Subject: Front wheel for our electric kick scooter

Hello,

We need a complete front wheel, tyre included, ready to bolt into the fork. It goes on new scooters and is sold as a spare: 200,000 a year, at no more than €12 each.

The wheel carries 100 kg and must take 1.5 times that without lasting damage. It must also survive the 100 kg together with a 490 N side force at the road. It should weigh under 1.8 kg and have less than 0.3 mm of side play. It runs in rain and road salt.

Dealers stock 60/70-6.5 tyres, rated for 100 kg at 3.8 bar, and these must fit as replacements. The fork leaves room for a tyre 285 mm across and 70 mm wide. Riders own a car pump at most, and the tyre may need care no more than once a month. A small nail must not end the ride at once, and riders must see when the tread is worn out. Each side needs at least 20 cm² of reflector.

Fork and brake are fixed. Measured from the tyre's middle plane:
- The fork arms are 5 mm thick, with inner faces at 38 mm on the plain side and 44 mm on the brake side. M10 nuts, 8 mm thick, hold the wheel. Their caps leave room to 55 and 61 mm.
- Our clamping sleeve starts at 34 mm on the plain side and has a 10.5 mm bore. The brake plate's boss starts at 14 mm on the other side, with a 12 mm bore 26 mm long. A sleeve fills the rest.
- The brake's shoes run in an 80 mm drum (±0.2 mm), which the wheel provides, with its mouth at 16 mm. They are 22 mm wide and reach 24 mm in. Apart from that boss, the brake's parts in the drum stay at least 20 mm from the axis.

The brake gives up to 50 N·m, and long hills bring the drum to 120 °C.

Regards,
Purchasing, scooter division

The designer's answer:

**What the loads do to a hub that sits off centre**

Heights (z) run from the tyre's middle plane, positive away from the brake. The brake plate starts at −14 and the plain sleeve at +34, so the bearings must stand between them. With 8 mm bearings their middles are at −10 and +30, 40 mm apart.

- Rated load: 981 N × 30/40 = 736 N on the brake-side bearing and 245 N on the other.
- Side force at the tread, 127.5 mm from the axis: 490 × 127.5/40 = 1,562 N more on the brake-side bearing, 2,298 N in all.
- Axle, with the arms' middles 87 mm apart: the brake-side arm carries 457 + 718 = 1,175 N, 36.5 mm from the bearing's middle. That is 42.9 N·m on a 12 mm section, or about 253 MPa.

The corner decides the bearings and the axle; air pressure decides the tyre and the rim.

**Choices that shape the wheel**

| Choice | Taken | Weighed against it | Why that loses |
|---|---|---|---|
| Cushion | Air, no tube | Solid rubber | Filling the cavity, about 1,520 mm² round a 101 mm radius, adds about 1 kg; the limit is 1.8 kg |
| | | Air with a tube | One more piece to buy and fit, and a pierced tube lets air out past the rim |
| Rim | One piece with a well | Two bolted halves | Easy fitting, but a second casting, bolts and a seal in the air chamber work against €12 |
| Drum face | Steel ring cast in | Bare aluminium | Soft under the shoes |
| | | Steel ring pressed in | From 20 to 120 °C the hub grows about 0.08 mm more than an 85 mm ring, which eats the fit |
| Bearings | 6001, 12 × 28 × 8 mm | 6201, 12 × 32 × 10 mm | More capacity, but a bearing tube 2 mm larger in radius pushes the rib feet to the brake's 20 mm limit |
| Inner-ring spacing | Collar on the axle | Loose spacer tube | One more piece, and nothing holds the axle in a spare wheel before it is fitted |

**A rim that is also an air tank**

The bead seats are 165.1 mm across with a 5° taper, 43 mm apart between the flanges. The loose tyre's bore is 0.8 mm under the seat, so the rubber is squeezed and seals. Humps 165.8 mm across keep a soft tyre on its seats.

A bead passes the 176 mm flange because its other side drops into the well. Well bottom plus flange radius is 67.2 + 88 = 155.2 mm, against a smallest bead bore of 163.1 mm.

Rim walls are about 3.5 to 4 mm. Seven spokes deepen from about 12 mm at the hub to about 25 mm at the rim. Slots leave legs 3.6 mm thick at the middle plane, which the draft thins further out, so the spokes have no thick lumps that shrink and leave pores.

The valve is a bought snap-in type with the car thread. It leans 27° towards the axis, between two spokes on the side away from the brake, and its cap stays inside the tyre's width.

**Tyre**

The tyre is 255 mm across and 60 mm wide. It stands 45 mm over its seat where the size code gives 42, which leaves 3 mm more travel before the rim strikes a kerb.

A 0.5 mm cord ply carries the air: 0.38 MPa × 25.5 mm = 9.7 N/mm, or 19 MPa. It turns round a hoop of 1 mm steel wire in each bead, with at least five wires (3.9 mm²) in every section. The hoop's stress is estimated at 430 MPa, seat grip included. A 0.8 mm butyl skin slows the air's seepage, for the monthly top-up.

The crown is 7 mm thick. Grooves up to 2.5 mm deep leave 3.2 mm of rubber over the ply at the crown and about 2.6 mm towards the shoulder, and bars 0.8 mm high in the grooves show when the tread is worn out.

**Hub, drum and axle**

The drum ring is 26 mm deep with a 2.5 mm wall. It is bored to 80 mm after casting, in the same chucking as the bearing seats, so all share one axis. At 50 N·m its knurl carries 1,176 N over 6,940 mm², or 0.17 MPa. Seven ribs tie the bearing tube to the hub's face. Their feet sweep down the tube and stay within 20 mm of the axis where they enter the drum.

The bearing seats are 0.025 mm under the bearings' size. At 120 °C the aluminium outgrows the steel by about 0.027 mm, so retaining compound keeps the outer rings from creeping.

The hub's shoulders are 32 mm apart (0/−0.03) and the axle's 15 mm collar is 32 mm long (+0.03/0). In a cold wheel the collar is never the shorter of the two, so the nuts clamp the inner rings and collar solid without loading the balls.

**Pieces at 200,000 a year**

| Piece | Material | Process | What it asks of the shape |
|---|---|---|---|
| Wheel body | Aluminium A380 | Die cast round the drum ring, turned, drilled, powder coated | Even walls, 2° draft, four slides for the well, stock on the seats |
| Drum liner | Mild steel S235 | Turned and knurled from pipe, bored after casting | Plain ring, rough bore 79 mm |
| Axle | 42CrMo4 | Cold extruded from collar-size wire, threads rolled, hardened, journals ground, zinc coated and passivated black | Journals and necks joined by cones, no undercuts |
| Tyre casing | Natural rubber | Cured once with the next three | Parts at the crown, shallow grooves |
| Cord ply | Rubberised nylon fabric | Wound on a drum, turned up round the hoops | Even thickness |
| Inner liner | Bromobutyl rubber | First layer on the drum | Even skin, toe to toe |
| Bead wire (2) | Spring steel, bronze plated | Wound to a hoop, coated with rubber | Stock wire |
| Reflective ring (2) | PET film | Cut on a steel-rule die | Flat seat |

Bought: two 6001-2RS C3 bearings, the snap-in valve, its 5V1 core and its cap.

**Putting it together**

1. Cast the body round the drum ring; machine, leak test and coat it.
2. Press the first bearing to its shoulder with compound.
3. Insert the axle from the other side until its collar meets the inner ring.
4. Press in the second bearing with a tool that bears on both rings.
5. Pull the valve through from the tyre side.
6. Lever the tyre on by way of the well, and seat it with a burst of air.
7. Fit the core, set the pressure, check for leaks and fit the cap.
8. Stick on the reflectors.

**Check against the brief**

- *1.5 × 100 kg:* to be tested. The axle bears about 148 MPa in bending; hardened 42CrMo4 yields at about 900. The body is estimated at 60 MPa; A380 yields at about 160.
- *100 kg with 490 N sideways:* to be tested. The axle's 253 MPa is well under its yield, but the nuts' pull and the notch at the collar must still be added. The ribs are estimated at 105 MPa. The weak spot is the brake-side bearing: 2,298 N against a static rating of 2,360 N, a factor of 1.03, with nothing left for shocks. This stays open: if the test dents the raceways, the 6201 must go in, and its seats, the axle's collar (4 mm shorter) and the rib feet be redrawn.
- *Mass under 1.8 kg:* to be tested; estimated at 1.5 kg.
- *Side play under 0.3 mm:* to be tested; estimated under 0.1 mm.
- *Rain and salt:* to be tested. Coatings and lip seals serve it.
- *60/70-6.5 replacements:* the seat size is met; levering a bead over the flange is to be tested. Our own tyre is 6 mm over the code's 249 mm.
- *Room in the fork:* met, 255 × 60 mm in 285 × 70 mm.
- *3.8 bar:* to be tested. The valve is rated at 4.5 bar, which a tyre filled at 20 °C reaches when its air is at about 63 °C. Long braking must be part of the test; if the air gets hotter than that, a valve with a higher rating must be fitted.
- *Car pump:* met by the 8V1 thread.
- *Monthly filling and slow loss after a nail:* to be tested.
- *Visible wear:* met, four bars on each side of the tread.
- *Reflector of 20 cm²:* met, 23.7 cm² a side.
- *Fork and brake plate:* met. The axle ends at +52 and −58 mm, past the nuts and inside the caps.
- *Drum:* met. Bore 80 mm, where boring easily holds ±0.2 mm, straight from 0.8 to 26 mm deep; the shoes use 2 to 24 mm.
- *50 N·m and 120 °C:* to be tested. The bearings' NBR seals stand about 100 °C for long; if their seats run hotter, they need FKM seals.
- *€12 at 200,000 a year:* not costed; quotes for pieces, tools and assembly must settle it before release. The one-piece casting, the collar, the single cure and the stock bearings and valve serve it.

design.py (build123d, millimetres) builds the pieces and their assembly, and ends with product, the parts list, where each made piece names the folder of its shop programs. Its other words: bodies: what moves as one, the first standing still; joins: how the copies of a body hold; joints: a tree, each at 0 in the pose drawn; after: joints that move first; holds_by: the pair that keeps a setting, or hand, or load; flexible: thin and springy; stops: copies that meet at the end of a range; order: each copy with the way it comes from, and how far; show: about six seconds of the product at work; stands: false if it is held, hung or bolted down; mounted: what a wall, door or bench holds; comes_out: pulls right out; part_of: the larger machine; in_place: wound, tied or threaded where it sits; carries: the load of its use; yearly: how many are made in a year; spec: the ratings, loads, sizes and flows of such a product.

FILE: design.py
"""Front wheel of an electric kick scooter: a 60/70-6.5 tubeless tyre on a die-cast wheel with a drum hub."""
from math import cos, hypot, radians, sin, tan

from build123d import *


# The wheel's pieces stand about z, with z = 0 in the tyre's middle plane. A section is rows of (r, z) or (r, z, corner radius).
# Rim
SEAT_R, SEAT_TAPER = 165.1 / 2, 5  # 6.5 inch bead seat
FLANGE_R, FLANGE_Z, FLANGE_T = 88, 25, 3.5
HEEL_Z, HEEL_RADIUS = FLANGE_Z - FLANGE_T, 2
TOE_Z, HUMP_R, HUMP_Z, HUMP_W = 14.5, 82.9, 13.2, 1.2  # the hump's crest stands 1 over the seat's inner edge, and keeps a soft tyre on its seat
TOE_R = SEAT_R - (HEEL_Z - TOE_Z) * tan(radians(SEAT_TAPER))
DISH_R, DISH_Z, RIM_R, RIM_Z = 78.3, 16.3, 63.5, 5
WELL_R, WELL_Z, WELL_TOP = 67.2, 2.6, (79, 11.6)  # wide enough to put the valve in
# Hub
HUB_R, HUB_Z, FACE_R, FACE_Z, CROWN_Z, MOUTH_Z = 46.3, 10, 43, 23.5, 29.5, -16
BOSS_R, BOSS_Z, BOSS_EDGE = 17, 34, 0.4
HUB_WALL, TUBE_Z, SHOULDER_R = 3.5, -14, 12.7
DRUM_D, LINER_D, LINER_L, LINER_EDGE = 80, 85, 26, 1  # drum for an 80 mm shoe brake
LINER_TOP = MOUTH_Z + LINER_L
DRUM_STOCK, DRUM_LEAD, DRUM_RUN_OUT = 0.5, 0.8, 0.5  # the cast-in liner is bored with the bearing seats, from a lead-in for the shoes to past its inner end
RIB_T, RIB_Z, FIRST_RIB = 2, 13, -82.5  # the draft thickens each rib from its foot to the hub's wall
RIB_FOOT_R, RIB_FOOT_Z, RIB_KNEE_R, RIB_SWEEP = 15, 4, 22, 8  # its edge sweeps down onto the bearing tube, clear of the brake's shoes
# Spokes: each lies along x, OFFSET beside the axis
SPOKES, OFFSET, FIRST_SPOKE = 7, 15.4, -102.5
SPOKE_W, SLOT_W, SLOT_X, SLOT_L, DRAFT = 16.4, 9.2, 60.2, 26.6, 2
SPOKE_ROOT, SPOKE_END, FLARE = (41, 3.8), (80.3, 18.7), 9
# Bearings 6001-2RS and axle
BORE, BEARING_D, BEARING_W = 12, 28, 8
SEAT_D = BEARING_D - 0.025  # P6: the outer rings turn under the load and the brake warms the hub; C3 bearings keep their play in it
JOURNAL_D = BORE - 0.01  # g6: the inner rings and the scooter's brake plate slide on
RING_D, SEAL_D, SEAL_T = 16.4, 24.8, 0.8
RACEWAY = [(RING_D / 2, BEARING_W / 2 - 1.7), (RING_D / 2 - 0.7, BEARING_W / 2), (RING_D / 2, BEARING_W / 2 + 1.7)]
UPPER_SEAT_Z, LOWER_SEAT_Z = BOSS_Z - BEARING_W, TUBE_Z + BEARING_W  # the hub's shoulders (0/-0.03 apart) and the collar's faces (+0.03/0)
WAIST_Z = (UPPER_SEAT_Z + LOWER_SEAT_Z) / 2  # where the bore's two cores meet
AXLE_L, AXLE_TOP, THREAD_D, THREAD_L = 110, 52, 10, 15  # M10 for the fork's nuts; the far end is longer, for the brake plate
AXLE_END = AXLE_TOP - AXLE_L
SHANK_D, JOURNAL_TOP, JOURNAL_END = 9, 33, -39
CENTRE_D, CENTRE_DEPTH = 7, 1  # the ends are dished
COLLAR_D, COLLAR_FILLET = 15, 0.25  # the collar carries the fork nuts' force from one inner ring to the other
# Tyre
TYRE_R, TYRE_W, CROWN_RADIUS, WIDEST_R = 127.5, 60, 31, 102  # inflated, the tyre stands 45 over its seat, where the size code gives 42
CROWN_T, SHOULDER_T, SHOULDER_UP, SIDE_T, BEAD_GRIP = 7, 5.5, 50, 4.5, 0.4
BUTYL_T, CORD_T, TURN_UP_SINK = 0.8, 0.5, 2.15  # the airtight liner, the ply, and the ply's turned-up edge from the tyre's inner face
CORD_SINK, TOE = BUTYL_T + CORD_T / 2, TOE_R - BEAD_GRIP
LIP = (FLANGE_R + 1.3, FLANGE_Z - 0.7)
BEAD_TOP, BEAD_LEAN = (FLANGE_R + 4.7, FLANGE_Z - 4.2), 48
PITCHES, FIRST_GROOVE, GROOVE_DEPTH = 14, -5, 2.5
# Grooves: rows of (degrees round the wheel, degrees up the crown, width, depth)
LONG_GROOVE = [(0, 50.5, 0.8, 0.8), (3, 47, 3.4, 1.6), (8, 34, 3.8, 2.2), (14, 22.5, 3.6, GROOVE_DEPTH),
               (21, 13, 3.3, GROOVE_DEPTH), (29, 7, 2.9, GROOVE_DEPTH), (38, 4.5, 2.2, GROOVE_DEPTH)]
SHORT_GROOVE = [(13, 50.5, 0.8, 0.8), (15.5, 48, 3, 1.6), (20, 38.5, 2.9, 2.2), (25.5, 29.5, 1.8, 2.2)]
BAND_FROM, BAND_TO, BAND_SINK = 41, 58.5, 0.2  # the studded shoulder, in degrees up the crown
LINE_W, VENT_UP = 0.4, 12
PIPS, FIRST_PIP, PIP_R, PIP_D = 8, -10, (95, 108), 0.8  # left on the sidewall by the mould's vents
WEAR_BARS, FIRST_BAR, BAR_ANGLE, BAR_H = 4, -24.5, 1.2, 0.8  # across the grooves: the tread is worn out when it is level with them
STUD_ROWS, STUD_ROW, STUDS_A_PITCH, STUD_W, STUD_H, STUD_ROOT = 6, 1.45, 16, 1.1, 0.5, 0.05
PITCH = 360 / PITCHES
WIRE_D, WIRE_TURNS, WIRE_R = 1, 3, 85.2  # the bead's hoop is one bronze-plated wire in two layers, so many turns wide
WIRE_W, WIRE_H = 2 * WIRE_D + 0.1, (WIRE_TURNS + 1) * WIRE_D
WIRE_Z = TOE_Z + BUTYL_T + CORD_T + WIRE_H / 2
# Reflective ring: the wheel's side reflector
FILM_R, FILM_W, FILM_T = 86.2, 4.5, 0.3
# Valve, bought complete with core and cap: z runs along the stem, from the rim's face
VALVE_R, VALVE_Z, VALVE_TILT = 72, 11.5, 27
HOLE_D, HOLE_LEAD, HOLE_EDGE, PAD_D, PAD_T = 8.8, 0.5, 0.3, 12, 4  # rim hole for an 8.8 mm snap-in valve: a lead-in on the tyre's side, a broken edge outside
VALVE = Pos(0, VALVE_R, VALVE_Z) * Rot(VALVE_TILT, 0, 0)
FOOT_D, FOOT_TOP, NECK_D, BULB_D = 11.3, 3, 9.6, 11.8
STEM_TOP, STEM_END, WAIST_D, BARB_L, AIR_D = 14, -6.5, 6, 1, 3.85
CAP_THREAD, CAP_PITCH, CAP_THREAD_Z, NOSE_D, NOSE_Z = 7.7, 0.794, 3.5, 6.7, 12.4  # 8V1 thread for a car pump
CORE_THREAD, CORE_PITCH, CORE_THREAD_Z, CORE_BORE, CONE_Z = 5.3, 0.706, 5.5, 4.55, (4.5, 2.2)  # 5V1 thread and seat of a standard core
CORE_TOP, CORE_RUN_OUT, PIN_D, PIN_TRAVEL = 11.6, 6.5, 1, 1.5
CAP_D, CAP_Z, CAP_TOP, DOME_D, DOME_H = 9.6, 4.2, 16, 6.8, 1.5
O_BORE, O_CORD, GROOVE_D, GROOVE_W = 4.5, 1.5, 7.6, 1.6  # the cap's O-ring and its groove
CAP_BORE, CAP_TAPPED_Z, CAP_FLOOR = 6.9, 13, STEM_TOP + 0.8 * O_CORD  # the stem's mouth squeezes the O-ring by a fifth
MIDDLE = -AXLE_END


def section(rows):
    """The closed outline through the rows, in the plane of the axis."""
    with BuildSketch(Plane.XZ) as sketch:
        with BuildLine():
            FilletPolyline([row[:2] for row in rows], radius=[row[2] if len(row) > 2 else 0 for row in rows], close=True)
        make_face()
    return sketch.sketch


def turned(rows):
    with BuildPart() as piece:
        revolve(section(rows), Axis.Z)
    return piece.part


# From the flange's face to the hump: this is turned
BEAD_SEAT = [(FLANGE_R, FLANGE_Z, 0.8), (FLANGE_R, HEEL_Z, 1.5), (SEAT_R, HEEL_Z, HEEL_RADIUS), (TOE_R, TOE_Z, HEEL_RADIUS),
             (HUMP_R, HUMP_Z, 0.8), (HUMP_R, HUMP_Z - HUMP_W, 1)]
BEARING_BORE = [(SEAT_D / 2 + 0.3, BOSS_Z), (SEAT_D / 2, BOSS_Z - 0.5), (SEAT_D / 2, UPPER_SEAT_Z), (SHOULDER_R, UPPER_SEAT_Z),
                (SHOULDER_R - 0.7, WAIST_Z), (SHOULDER_R, LOWER_SEAT_Z), (SEAT_D / 2, LOWER_SEAT_Z), (SEAT_D / 2, TUBE_Z + 0.5), (SEAT_D / 2 + 0.3, TUBE_Z)]


def spoke_star():
    """The upper half of the slotted spokes, which rise from the hub to the rim."""
    with BuildPart() as star:
        with BuildSketch() as plan:
            Circle(HUB_R - 1.2)
            with PolarLocations(0, SPOKES, FIRST_SPOKE), Locations((SLOT_X, OFFSET)):
                Rectangle(2 * SLOT_L, SPOKE_W)
            fillet(plan.vertices().filter_by(lambda v: hypot(v.X, v.Y) < HUB_R), FLARE)
            with PolarLocations(0, SPOKES, FIRST_SPOKE), Locations((SLOT_X, OFFSET)):
                SlotOverall(SLOT_L, SLOT_W, mode=Mode.SUBTRACT)
        extrude(amount=HEEL_Z, taper=DRAFT)
        in_rim = [(SPOKE_END[0], DISH_Z - 2), (RIM_R + 1.5, WELL_Z), (RIM_R + 1.5, 0)]
        revolve(section([(SPOKE_ROOT[0], 0), SPOKE_ROOT, SPOKE_END, *in_rim]), Axis.Z, mode=Mode.INTERSECT)
        top = star.faces().filter_by(GeomType.CONE).sort_by(SortBy.AREA)[-1]
        fillet(top.edges().filter_by(lambda e: e.geom_type not in (GeomType.LINE, GeomType.CIRCLE)), 0.7)
    return star.part


def drum_room():
    """The hollow round the bearing tube, with the liner's place and a rib behind each spoke."""
    with BuildPart() as room:
        revolve(section([(BOSS_R, MOUTH_Z), (BOSS_R, TUBE_Z), (BOSS_R + 0.7, CROWN_Z - HUB_WALL, 2), (DRUM_D / 2 - 1, FACE_Z - HUB_WALL + 1, 2),
                         (DRUM_D / 2 - DRUM_STOCK, LINER_TOP), (LINER_D / 2, LINER_TOP, LINER_EDGE), (LINER_D / 2, MOUTH_Z)]), Axis.Z)
        with BuildPart(mode=Mode.PRIVATE) as rib:
            with BuildSketch(Plane.XY.offset(RIB_FOOT_Z)):
                with Locations((DRUM_D / 3, 0)):
                    Rectangle(DRUM_D / 2, RIB_T)
            extrude(amount=BOSS_Z - RIB_FOOT_Z, taper=-DRAFT)
            under = section([(RIB_FOOT_R, RIB_FOOT_Z), (RIB_KNEE_R, RIB_Z, RIB_SWEEP), (DRUM_D, RIB_Z), (DRUM_D, RIB_FOOT_Z)])
            extrude(under, RIB_T, both=True, mode=Mode.SUBTRACT)
            fillet(rib.edges(Select.NEW).filter_by(lambda e: abs(e.center().Y) > RIB_T / 4), 0.8)
        with PolarLocations(0, SPOKES, FIRST_RIB):
            add(rib.part, mode=Mode.SUBTRACT)
        fillet(room.edges(Select.NEW), 1)
    return room.part


def wheel_blank():
    """The body without the valve's hole and the drum's run-out."""
    slope = tan(radians(DRAFT))
    hub_r = HUB_R - HUB_Z * slope
    with BuildPart() as body:
        revolve(section([(RIM_R - RIM_Z * slope, 0), (RIM_R, RIM_Z, 1.5), (DISH_R, DISH_Z, 1.5), (DISH_R + 0.4, FLANGE_Z, 2.5),
                         *BEAD_SEAT, (*WELL_TOP, 2), (WELL_R, WELL_Z, 2.5), (WELL_R, 0)]), Axis.Z)
        revolve(section([(0, 0), (HUB_R, 0), (hub_r, HUB_Z), (0, HUB_Z)]), Axis.Z)
        add(spoke_star())
        fillet(body.edges(Select.NEW).filter_by(lambda e: e.center().Z > 0.1), 1.2)
        mirror(about=Plane.XY)
        revolve(section([(0, BOSS_Z), (BOSS_R - BOSS_EDGE, BOSS_Z), (BOSS_R, BOSS_Z - BOSS_EDGE), (BOSS_R + 0.2, CROWN_Z, 1.5), (FACE_R, FACE_Z, 1.5),
                         (hub_r, HUB_Z), (hub_r, -HUB_Z), (hub_r - 0.3, MOUTH_Z, 0.8), (0, MOUTH_Z)]), Axis.Z)
        add(drum_room(), mode=Mode.SUBTRACT)
        revolve(section([(0, BOSS_Z), *BEARING_BORE, (BOSS_R, TUBE_Z), (BOSS_R, MOUTH_Z), (0, MOUTH_Z)]), Axis.Z, mode=Mode.SUBTRACT)
        # The valve's pad: two flats that blend into the rim's slope
        pad, blend = PAD_D / 2, PAD_D / 2 + 3
        add(VALVE * turned([(0, 0), (pad, 0), (blend, -PAD_T / 2), (pad, -PAD_T), (0, -PAD_T)]))
        for z, way in ((0, 1), (-PAD_T, -1)):
            add(VALVE * turned([(0, z), (pad, z), (pad + 1.5, z + 2 * way), (0, z + 2 * way)]), mode=Mode.SUBTRACT)
    return body.part


def make_wheel_body():
    r = HOLE_D / 2
    with BuildPart() as body:
        add(wheel_blank())
        add(Pos(0, 0, LINER_TOP) * ring(DRUM_D, DRUM_D - 4 * DRUM_STOCK, DRUM_RUN_OUT), mode=Mode.SUBTRACT)
        add(VALVE * turned([(0, 0), (r + HOLE_EDGE, 0), (r, -HOLE_EDGE), (r, HOLE_LEAD - PAD_T), (r + HOLE_LEAD, -PAD_T), (0, -PAD_T)]), mode=Mode.SUBTRACT)
    return body.part


def crown(up, sink=0):
    """(r, z) on the tread, so many degrees up from the middle plane."""
    return TYRE_R - CROWN_RADIUS + (CROWN_RADIUS - sink) * cos(radians(up)), (CROWN_RADIUS - sink) * sin(radians(up))


def on_tread(around, up, sink=0):
    """A plane on the tread: z out of the rubber, x round the wheel."""
    r, z = crown(up, sink)
    return Plane(Rot(0, 0, around) * Plane((r, 0, z), x_dir=(0, 1, 0), z_dir=(cos(radians(up)), 0, sin(radians(up)))).location)


def groove(rows):
    places = [on_tread(around, up) for around, up, *_ in rows]
    with BuildPart() as tool:
        for k, (place, (*_, width, depth)) in enumerate(zip(places, rows)):
            way = places[min(k + 1, len(rows) - 1)].origin - places[max(k - 1, 0)].origin
            across = place.z_dir.cross(way).normalized()
            with BuildSketch(Plane(place.origin, x_dir=across, z_dir=across.cross(place.z_dir))):
                Polygon((-0.3 * width, -depth), (0.3 * width, -depth), (0.6 * width, depth / 2), (-0.6 * width, depth / 2), align=None)
        loft()
    return tool.part


def layer(sink):
    """Four places on a line that runs so far outside the tyre's inner face: above the bead, widest, shoulder and crown."""
    foot = BEAD_TOP[0] - sink * cos(radians(BEAD_LEAN)), BEAD_TOP[1] + sink * sin(radians(BEAD_LEAN))
    return foot, (WIDEST_R, TYRE_W / 2 - SIDE_T + sink), crown(SHOULDER_UP, SHOULDER_T - sink), crown(0, CROWN_T - sink)


def carcass_line(start):
    """The ply's middle, from the radius start on the bead's inner side, up the sidewall to the crown."""
    foot, widest, shoulder, middle = layer(CORD_SINK)
    with BuildLine() as line:
        FilletPolyline((start, TOE_Z + CORD_SINK), (FLANGE_R - 0.5, TOE_Z + CORD_SINK), foot, radius=2.5)
        ThreePointArc(foot, widest, shoulder)
        TangentArc(middle, shoulder, tangent=(0, 1))
    return line.line


def cord_line():
    """The same, but round the bead wire and up the sidewall again."""
    under, half = WIRE_R - (WIRE_W + CORD_T) / 2, (WIRE_H + CORD_T) / 2
    with BuildLine() as line:
        add(carcass_line(under))
        Polyline((under, WIRE_Z - half), (under, WIRE_Z + half), (FLANGE_R + 0.8, WIRE_Z + half), layer(TURN_UP_SINK)[0])
        add(ThreePointArc(*layer(TURN_UP_SINK)[:3], mode=Mode.PRIVATE).trim(0, 0.5))
    return line.line


def cord_section():
    """The upper half of the ply; its edge ends level with its widest place."""
    with BuildSketch(Plane.XZ) as sketch:
        with BuildLine():
            add(cord_line())
            offset(amount=CORD_T / 2, kind=Kind.INTERSECTION)
        make_face()
        Rectangle(TYRE_R, layer(CORD_SINK + CORD_T / 2)[1][1], align=Align.MIN, mode=Mode.INTERSECT)
    return sketch.sketch


def make_cord_ply():
    """Rubberised nylon cord, which carries the air's pressure to the bead wires. Two thin plies with crossed cords are one layer"""
    with BuildPart() as ply:
        revolve(cord_section(), Axis.Z)
        mirror(about=Plane.XY)
    return ply.part


def butyl_line(inward):
    """A line that runs so far inside the ply's middle, from the bead's toe to the crown."""
    return Wire(carcass_line(TOE).edges()).offset_2d(inward, Kind.INTERSECTION, Side.RIGHT, closed=False)


def make_inner_liner():
    """The airtight skin inside the ply, from one bead's toe to the other's"""
    with BuildPart() as liner:
        with BuildSketch(Plane.XZ):
            with BuildLine():
                add([butyl_line(CORD_T / 2), butyl_line(CORD_SINK)])
                Line((TOE, TOE_Z), (TOE, TOE_Z + BUTYL_T))
                Line(layer(0)[3], layer(BUTYL_T)[3])
            make_face()
        revolve(axis=Axis.Z)
        mirror(about=Plane.XY)
    return liner.part


def casing_section():
    """The upper half of tread, sidewall and bead, round the ply and the wire."""
    toe = TOE, TOE_Z + BUTYL_T
    with BuildSketch(Plane.XZ) as sketch:
        with BuildLine():
            ThreePointArc(crown(0), crown(BAND_FROM / 2), crown(BAND_FROM))
            Polyline(crown(BAND_FROM), crown(BAND_FROM, BAND_SINK), crown(BAND_TO, BAND_SINK), crown(BAND_TO, -BAND_SINK))
            sidewall = ThreePointArc(crown(BAND_TO, -BAND_SINK), (WIDEST_R, TYRE_W / 2), LIP)
            FilletPolyline(LIP, (FLANGE_R + 0.6, HEEL_Z), (SEAT_R - BEAD_GRIP, HEEL_Z), toe, radius=HEEL_RADIUS)
            Polyline(toe, (WIRE_R, toe[1]), (WIRE_R, TOE_Z + CORD_SINK))
            add(carcass_line(WIRE_R))
            Line(layer(CORD_SINK)[3], crown(0))
        make_face()
        with Locations(sidewall @ 0.92, crown(VENT_UP)):  # the fitting line beside the flange, and the fine vent line on the tread
            Rectangle(LINE_W, LINE_W, rotation=60)
        add(Plane.XZ.to_local_coords(cord_section()), mode=Mode.SUBTRACT)
        with Locations((WIRE_R, WIRE_Z)):
            Rectangle(WIRE_W, WIRE_H, mode=Mode.SUBTRACT)
    return sketch.sketch


def shoulder_studs(grooves):
    """The small pyramids on one pitch of a shoulder, in staggered rows, clear of the grooves."""
    with BuildPart() as stud:
        with BuildSketch() as base:
            Rectangle(STUD_W, STUD_W, rotation=45)
        loft([base.face(), Vertex(0, 0, STUD_H + STUD_ROOT)])
    sink = CROWN_RADIUS - (CROWN_RADIUS - BAND_SINK) * cos(radians(BAND_TO - BAND_FROM) / 2) + STUD_ROOT
    places = [on_tread((k + row % 2 / 2 + 0.25) * PITCH / STUDS_A_PITCH, (BAND_FROM + BAND_TO) / 2, sink).location * Pos(0, (row - (STUD_ROWS - 1) / 2) * STUD_ROW)
              for row in range(STUD_ROWS) for k in range(STUDS_A_PITCH)]
    return [place * stud.part for place in places if not any(g.is_inside(place.position) or g.distance_to(place.position) < 0.8 * STUD_W for g in grooves)]


def tread_pitch():
    """One pitch of the tyre's upper half."""
    grooves = [Rot(0, 0, k * PITCH) * groove(rows) for k in (-1, 0, 1) for rows in (LONG_GROOVE, SHORT_GROOVE)]
    studs = shoulder_studs(grooves)
    with BuildPart() as piece:
        revolve(casing_section(), Axis.Z, PITCH)
        add(grooves, mode=Mode.SUBTRACT)
        add(studs)
    return piece.part


def bars_and_pips():
    """Each with its angle round the wheel."""
    with BuildPart() as bar:
        revolve(section([crown(up, GROOVE_DEPTH - BAR_H) for up in (4, 17, 30, 43)] + [crown(up, GROOVE_DEPTH + BAR_H) for up in (43, 23, 4)]), Axis.Z, BAR_ANGLE)
    with BuildPart() as pips:
        with BuildSketch(Plane.XY.offset(TYRE_W / 2)), Locations([(r, 0) for r in PIP_R]):
            Circle(PIP_D / 2)
        extrude(amount=-2)
    return [(first + 360 / count * k, mark.part) for mark, count, first in ((bar, WEAR_BARS, FIRST_BAR), (pips, PIPS, FIRST_PIP)) for k in range(count)]


def all_round(pitch, join):
    """The faces of one pitch, patterned round the wheel without its two ends; join gives each the bars and pips that fall on it."""
    marks, faces = bars_and_pips(), ShapeList()
    for start in (FIRST_GROOVE + k * PITCH for k in range(PITCHES)):
        here = [mark.rotate(Axis.Z, angle - start) for angle, mark in marks if (angle - start) % 360 < PITCH]
        skin = (join(pitch, *here) if here else pitch).faces()
        ends = skin.filter_by(GeomType.PLANE).filter_by(lambda face: abs(face.normal_at().Z) < 0.01 and face.area > 100)
        faces += Compound(skin - ends).rotate(Axis.Z, start, transform=True).faces()
    return faces


def far_side(shape):
    """The mirror image of the near side, half a pitch on."""
    return shape.mirror(Plane.XY).rotate(Axis.Z, PITCH / 2, transform=True)


def make_tyre_casing():
    """Tread, sidewalls and beads are one rubber, cured in one heat with liner, ply and wires."""
    near = all_round(tread_pitch(), Part.fuse).filter_by(lambda face: face.vertices().sort_by(Axis.Z)[-1].Z > 0.01)
    return Solid(Shell(near + far_side(Compound(near)).faces()))


def make_bead_wire():
    """The turns of wire and the rubber between them are one ring"""
    with BuildPart() as hoop:
        with BuildSketch(Plane.XZ), Locations((WIRE_R, 0)):
            Rectangle(WIRE_W, WIRE_H)
        revolve(axis=Axis.Z)
    return hoop.part


def ring(outside, inside, height):
    with BuildPart() as piece:
        with BuildSketch():
            Circle(outside / 2)
            Circle(inside / 2, mode=Mode.SUBTRACT)
        extrude(amount=height)
    return piece.part


def make_drum_liner():
    """Knurled outside, so that the casting keys into it; the knurl is drawn smooth"""
    return turned([(DRUM_D / 2, DRUM_LEAD), (DRUM_D / 2 + DRUM_LEAD, 0), (LINER_D / 2, 0), (LINER_D / 2, LINER_L, LINER_EDGE), (DRUM_D / 2, LINER_L)])

def make_reflective_ring():
    return ring(2 * FILM_R, 2 * (FILM_R - FILM_W), FILM_T)


def axle_end(tip, journal, collar, way):
    """From the tip inward: centre, thread, neck, journal and the face of the collar."""
    r, shank, run_out = THREAD_D / 2, SHANK_D / 2, tip - way * THREAD_L
    return [(0, tip - way * CENTRE_DEPTH), (CENTRE_D / 2, tip), (shank - 0.5, tip), (r, tip - way), (r, run_out), (shank, run_out), (shank, journal + way * 1.2),
            (JOURNAL_D / 2, journal), (JOURNAL_D / 2, collar, COLLAR_FILLET), (COLLAR_D / 2, collar)]


def make_axle():
    return turned(axle_end(AXLE_TOP, JOURNAL_TOP, UPPER_SEAT_Z, 1) + axle_end(AXLE_END, JOURNAL_END, LOWER_SEAT_Z, -1)[::-1])


def make_inner_ring():
    return turned([(BORE / 2, 0, 0.3), (RING_D / 2, 0), *RACEWAY, (RING_D / 2, BEARING_W), (BORE / 2, BEARING_W, 0.3)])


def make_outer_ring():
    """With a recess for each seal. Balls and cage, which keep the inner ring in place, are part of it"""
    seal, deep, balls = SEAL_D / 2, SEAL_T + 0.2, RING_D / 2 + 0.03
    return turned([(seal, 0), (BEARING_D / 2, 0, 0.3), (BEARING_D / 2, BEARING_W, 0.3), (seal, BEARING_W),
                   (seal, BEARING_W - deep), (balls, BEARING_W - deep), *[(r + 0.03, z) for r, z in RACEWAY[::-1]], (balls, deep), (seal, deep)])


def make_bearing_seal():
    return ring(SEAL_D, RING_D + 0.1, SEAL_T)


STEM_WAIST = [(CAP_THREAD / 2, FOOT_TOP), (WAIST_D / 2, FOOT_TOP), (WAIST_D / 2, STEM_END + BARB_L), (CAP_THREAD / 2, STEM_END + BARB_L), (CAP_THREAD / 2, STEM_END)]
STEM_NOSE = [(NOSE_D / 2, STEM_TOP), (NOSE_D / 2, NOSE_Z), (CAP_THREAD / 2, NOSE_Z - 0.5)]
CORE_SEAT = [(CORE_BORE / 2, CONE_Z[0]), (AIR_D / 2, CONE_Z[1])]


def make_valve_stem():
    return turned([*STEM_NOSE, *STEM_WAIST, (AIR_D / 2, STEM_END), *CORE_SEAT[::-1], (CORE_BORE / 2, CORE_THREAD_Z),
                   (CORE_THREAD / 2, CORE_THREAD_Z), (CORE_THREAD / 2, STEM_TOP)])


def make_valve_foot():
    """The cone leads it through the rim, the neck is squeezed in the hole, and the bulb bears against the air's push."""
    return turned([*STEM_WAIST, (BULB_D / 2, STEM_END), (BULB_D / 2, -PAD_T, 0.5), (NECK_D / 2, -PAD_T, 0.4), (NECK_D / 2, 0), (FOOT_D / 2, 0, 0.5), (FOOT_D / 2, 1, 1)])


def make_valve_core():
    """The fixed part of the bought core: thread, sealing cone, and the bridge that guides the pin."""
    with BuildPart() as core:
        revolve(section([(0, CORE_TOP - 1.8), (CORE_THREAD / 2, CORE_TOP - 1.8), (CORE_THREAD / 2, CORE_RUN_OUT), (CORE_BORE / 2, CORE_RUN_OUT),
                         *CORE_SEAT, (1.6, CONE_Z[1]), (1.6, 0), (0, 0)]), Axis.Z)
        with Locations((0, 0, CORE_TOP - 1)):
            Box(4, 1.6, 2)
        Cylinder(1.2, 2 * (CORE_TOP - 0.6), mode=Mode.SUBTRACT)
        Cylinder(PIN_D / 2 + 0.03, 2 * CORE_TOP, mode=Mode.SUBTRACT)
    return core.part


def make_valve_pin():
    """The core's spring and the air press its cup onto the end of the core."""
    head = CORE_TOP + PIN_TRAVEL
    return turned([(0, head + 0.5), (0.9, head + 0.5), (0.9, head), (PIN_D / 2, head), (PIN_D / 2, 0), (1.5, 0), (1.5, -1.2), (0, -1.2)])


CAP_OUTSIDE = [(0, CAP_TOP + DOME_H), (DOME_D / 2, CAP_TOP + DOME_H, 1.2), (DOME_D / 2, CAP_TOP), (CAP_D / 2, CAP_TOP, 0.6), (CAP_D / 2, CAP_Z)]


def make_valve_cap():
    return turned([*CAP_OUTSIDE, (CAP_THREAD / 2, CAP_Z), (CAP_THREAD / 2, CAP_TAPPED_Z), (CAP_BORE / 2, CAP_TAPPED_Z),
                   (CAP_BORE / 2, CAP_FLOOR - GROOVE_W), (GROOVE_D / 2, CAP_FLOOR - GROOVE_W), (GROOVE_D / 2, CAP_FLOOR), (0, CAP_FLOOR)])


def make_cap_seal():
    with BuildPart() as seal:
        Torus((O_BORE + O_CORD) / 2, O_CORD / 2)
    return seal.part


if __name__ == "__main__":
    wheel = Pos(0, 0, MIDDLE)
    valve = wheel * VALVE
    bearings = [wheel * Pos(0, 0, z) for z in (UPPER_SEAT_Z, TUBE_Z)]
    inner, outer, seal, wire, film = make_inner_ring(), make_outer_ring(), make_bearing_seal(), make_bead_wire(), make_reflective_ring()
    assembly = Compound(children=[
        wheel * make_axle(),  # Axle-1
        wheel * make_wheel_body(),  # Wheel body-1
        wheel * Pos(0, 0, MOUTH_Z) * make_drum_liner(),  # Drum liner-1
        *[place * inner for place in bearings],  # Bearing inner ring
        *[place * outer for place in bearings],  # Bearing outer ring
        *[place * Pos(0, 0, z) * seal for place in bearings for z in (0.2, BEARING_W - SEAL_T - 0.2)],  # Bearing seal
        wheel * make_tyre_casing(),  # Tyre casing-1
        wheel * make_cord_ply(),  # Cord ply-1
        wheel * make_inner_liner(),  # Inner liner-1
        *[wheel * Pos(0, 0, z) * wire for z in (WIRE_Z, -WIRE_Z)],  # Bead wire
        *[wheel * Pos(0, 0, z) * film for z in (FLANGE_Z, -FLANGE_Z - FILM_T)],  # Reflective ring
        valve * make_valve_stem(),  # Valve stem-1
        valve * make_valve_foot(),  # Valve foot-1
        valve * make_valve_core(),  # Valve core-1
        valve * make_valve_pin(),  # Valve pin-1
        valve * make_valve_cap(),  # Valve cap-1
        valve * Pos(0, 0, CAP_FLOOR - O_CORD / 2) * make_cap_seal(),  # Cap seal-1
    ])

UP, DOWN, CAP_OFF = [0, 0, 1], [0, 0, -1], 13 * 360
STEM = Vector(0, -sin(radians(VALVE_TILT)), cos(radians(VALVE_TILT)))
on_stem = lambda z: Vector(0, VALVE_R, MIDDLE + VALVE_Z) + STEM * z
thread = lambda male, d, pitch, z0, z1: {"male": male, "d": d, "pitch": pitch, "from": [0, 0, z0], "to": [0, 0, z1]}
bearing = lambda n: [f"Bearing outer ring-{n}", f"Bearing inner ring-{n}", f"Bearing seal-{2 * n - 1}", f"Bearing seal-{2 * n}"]
BEARING, CORE = "ball bearing 6001-2RS C3", "tyre valve core 5V1, short, with its spring"
SNAP_IN, CAP = "snap-in tubeless tyre valve 8V1, short, for an 8.8 mm rim hole, 4.5 bar", "tyre valve cap 8V1, plated brass, with its seal"
product = {
    "name": "Scooter front wheel 60/70-6.5, tubeless",
    "yearly": 200000,
    "part_of": "electric kick scooter", "stands": False, "mounted": ["Axle-1"],
    "pieces": {
        "Wheel body": {"folder": "wheel_body", "material": "aluminium A380", "finish": "#625d5e paint"},
        "Drum liner": {"folder": "drum_liner", "material": "mild steel S235", "finish": "steel"},
        "Axle": {"folder": "axle", "material": "alloy steel 42CrMo4", "finish": "blackened steel"},  # zinc, passivated black
        "Tyre casing": {"folder": "tyre_casing", "material": "rubber NR", "finish": "#3a3839 rubber"},
        "Cord ply": {"folder": "cord_ply", "material": "fabric", "finish": "black rubber"},  # rubberised nylon 66 tyre cord
        "Inner liner": {"folder": "inner_liner", "material": "rubber", "finish": "black rubber"},  # bromobutyl rubber (BIIR)
        "Bead wire": {"folder": "bead_wire", "material": "spring steel", "finish": "bronze", "flexible": True},
        "Reflective ring": {"folder": "reflective_ring", "material": "PET", "finish": "#e6f3f7 plastic"},
        "Valve stem": {"bought": SNAP_IN, "material": "brass", "finish": "nickel",
                       "threads": [thread(True, CAP_THREAD, CAP_PITCH, NOSE_Z, CAP_THREAD_Z), thread(False, CORE_THREAD, CORE_PITCH, STEM_TOP, CORE_THREAD_Z)]},
        "Valve foot": {"bought": SNAP_IN, "material": "rubber EPDM", "finish": "black rubber"},
        "Valve cap": {"bought": CAP, "material": "brass", "finish": "nickel", "threads": [thread(False, CAP_THREAD, CAP_PITCH, CAP_Z, CAP_TAPPED_Z)]},
        "Cap seal": {"bought": CAP, "material": "rubber EPDM", "finish": "black rubber"},
        "Bearing inner ring": {"bought": BEARING, "material": "bearing steel 100Cr6", "finish": "steel"},
        "Bearing outer ring": {"bought": BEARING, "material": "bearing steel 100Cr6", "finish": "steel"},
        "Bearing seal": {"bought": BEARING, "material": "rubber NBR", "finish": "black rubber"},
        "Valve core": {"bought": CORE, "material": "brass", "finish": "nickel", "threads": [thread(True, CORE_THREAD, CORE_PITCH, CORE_TOP - 1.8, CORE_RUN_OUT)]},
        "Valve pin": {"bought": CORE, "material": "brass", "finish": "nickel"},
    },
    "bodies": {
        "axle": ["Axle-1", "Bearing inner ring-1", "Bearing inner ring-2"],
        "wheel": ["Wheel body-1", "Drum liner-1", "Bearing outer ring-1", "Bearing outer ring-2", *[f"Bearing seal-{n}" for n in (1, 2, 3, 4)],
                  "Tyre casing-1", "Cord ply-1", "Inner liner-1", "Bead wire-1", "Bead wire-2", "Reflective ring-1", "Reflective ring-2", "Valve stem-1", "Valve foot-1", "Valve core-1"],
        "cap": ["Valve cap-1", "Cap seal-1"],
        "pin": ["Valve pin-1"],
    },
    "joins": [
        ["Wheel body-1", "Drum liner-1", "overmould"], ["Valve foot-1", "Wheel body-1", "snap"],
        ["Tyre casing-1", "Cord ply-1", "overmould"], ["Tyre casing-1", "Inner liner-1", "overmould"],
        ["Tyre casing-1", "Wheel body-1", "press"],  # the air, not a press, drives the tight beads over the humps and onto their seats
        *[join for n in (1, 2) for join in (
            [f"Bearing outer ring-{n}", "Wheel body-1", "press"], ["Tyre casing-1", f"Bead wire-{n}", "overmould"], [f"Reflective ring-{n}", "Wheel body-1", "glue"])],
    ],
    "joints": [
        {"name": "spin", "type": "hinge", "on": "axle", "moves": "wheel", "at": [0, 0, MIDDLE], "axis": UP},
        {"name": "cap", "type": "screw", "on": "wheel", "moves": "cap", "at": on_stem(0), "axis": STEM, "pitch": CAP_PITCH, "range": [0, CAP_OFF], "comes_out": True,
         "holds_by": ["Cap seal-1", "Valve stem-1"]},
        {"name": "valve", "type": "slide", "on": "wheel", "moves": "pin", "at": on_stem(0), "axis": -STEM, "range": [0, PIN_TRAVEL], "after": {"cap": CAP_OFF},
         "holds_by": "load"},  # the pump opens it; the core's own spring and the tyre's air shut it
    ],
    "stops": [{"joint": "valve", "at": at, "between": ["Valve pin-1", "Valve core-1"]} for at in (0, PIN_TRAVEL)],
    "order": [
        {"put": ["Drum liner-1"]}, {"put": ["Wheel body-1"], "from": UP, "travel": 60},  # the body is cast round the liner
        {"put": bearing(2), "from": DOWN, "travel": 30},  # both bearings go in with retaining compound, pressed on both rings until they meet their shoulders
        {"put": ["Axle-1"], "from": UP, "travel": 100},
        {"put": bearing(1), "from": UP, "travel": 35},
        {"put": ["Valve stem-1", "Valve foot-1"], "path": [STEM * -(STEM_TOP + PAD_T - 0.6), [0, 40, 0]]},  # tilted until its nose is in the hole, then pulled through
        {"group": "tyre", "steps": [{"put": ["Bead wire-1", "Bead wire-2"]}, *[{"put": [name], "in_place": "wound"} for name in ("Inner liner-1", "Cord ply-1")],
                                    {"put": ["Tyre casing-1"], "from": UP, "travel": 60}]},  # all are laid up uncured on the building drum, then cured together
        {"put": ["@tyre"], "from": UP, "travel": 70},  # each bead drops into the well on one side and is levered over the flange on the other
        {"put": ["Valve core-1", "Valve pin-1"], "from": STEM, "travel": 25},
        {"put": ["Valve cap-1", "Cap seal-1"], "from": STEM, "travel": 15},
        {"put": ["Reflective ring-1"], "from": UP, "travel": 35}, {"put": ["Reflective ring-2"], "from": DOWN, "travel": 40},
    ],
    "show": [{"move": {"cap": CAP_OFF}, "seconds": 1}, {"move": {"valve": PIN_TRAVEL}, "seconds": 0.4}, {"move": {"valve": 0}, "seconds": 0.3},
             {"move": {"cap": 0}, "seconds": 0.8}, {"move": {"spin": 720}, "seconds": 4, "steady": True}],
    "carries": [{"on": ["Tyre casing-1"], "newtons": 981, "way": [0, 1, 0]}],
    "spec": {
        "size": [2 * TYRE_R, 2 * TYRE_R, AXLE_L], "mates": [["Axle-1", "M10"]],
        "loads": [{"in": "Cord ply-1", "bar": 3.8}, {"on": "Tyre casing-1", "newtons": 490, "way": UP, "at": [0, -TYRE_R, MIDDLE]}],
        "flows": [{"of": "air", "bar": 3.8, "in": on_stem(STEM_TOP - 0.7) + Vector(1.8, 0, 0), "out": [0, WIDEST_R, MIDDLE],
                   "open": {"valve": PIN_TRAVEL}, "shut": {"valve": 0}, "bore": 2}],
    },
}
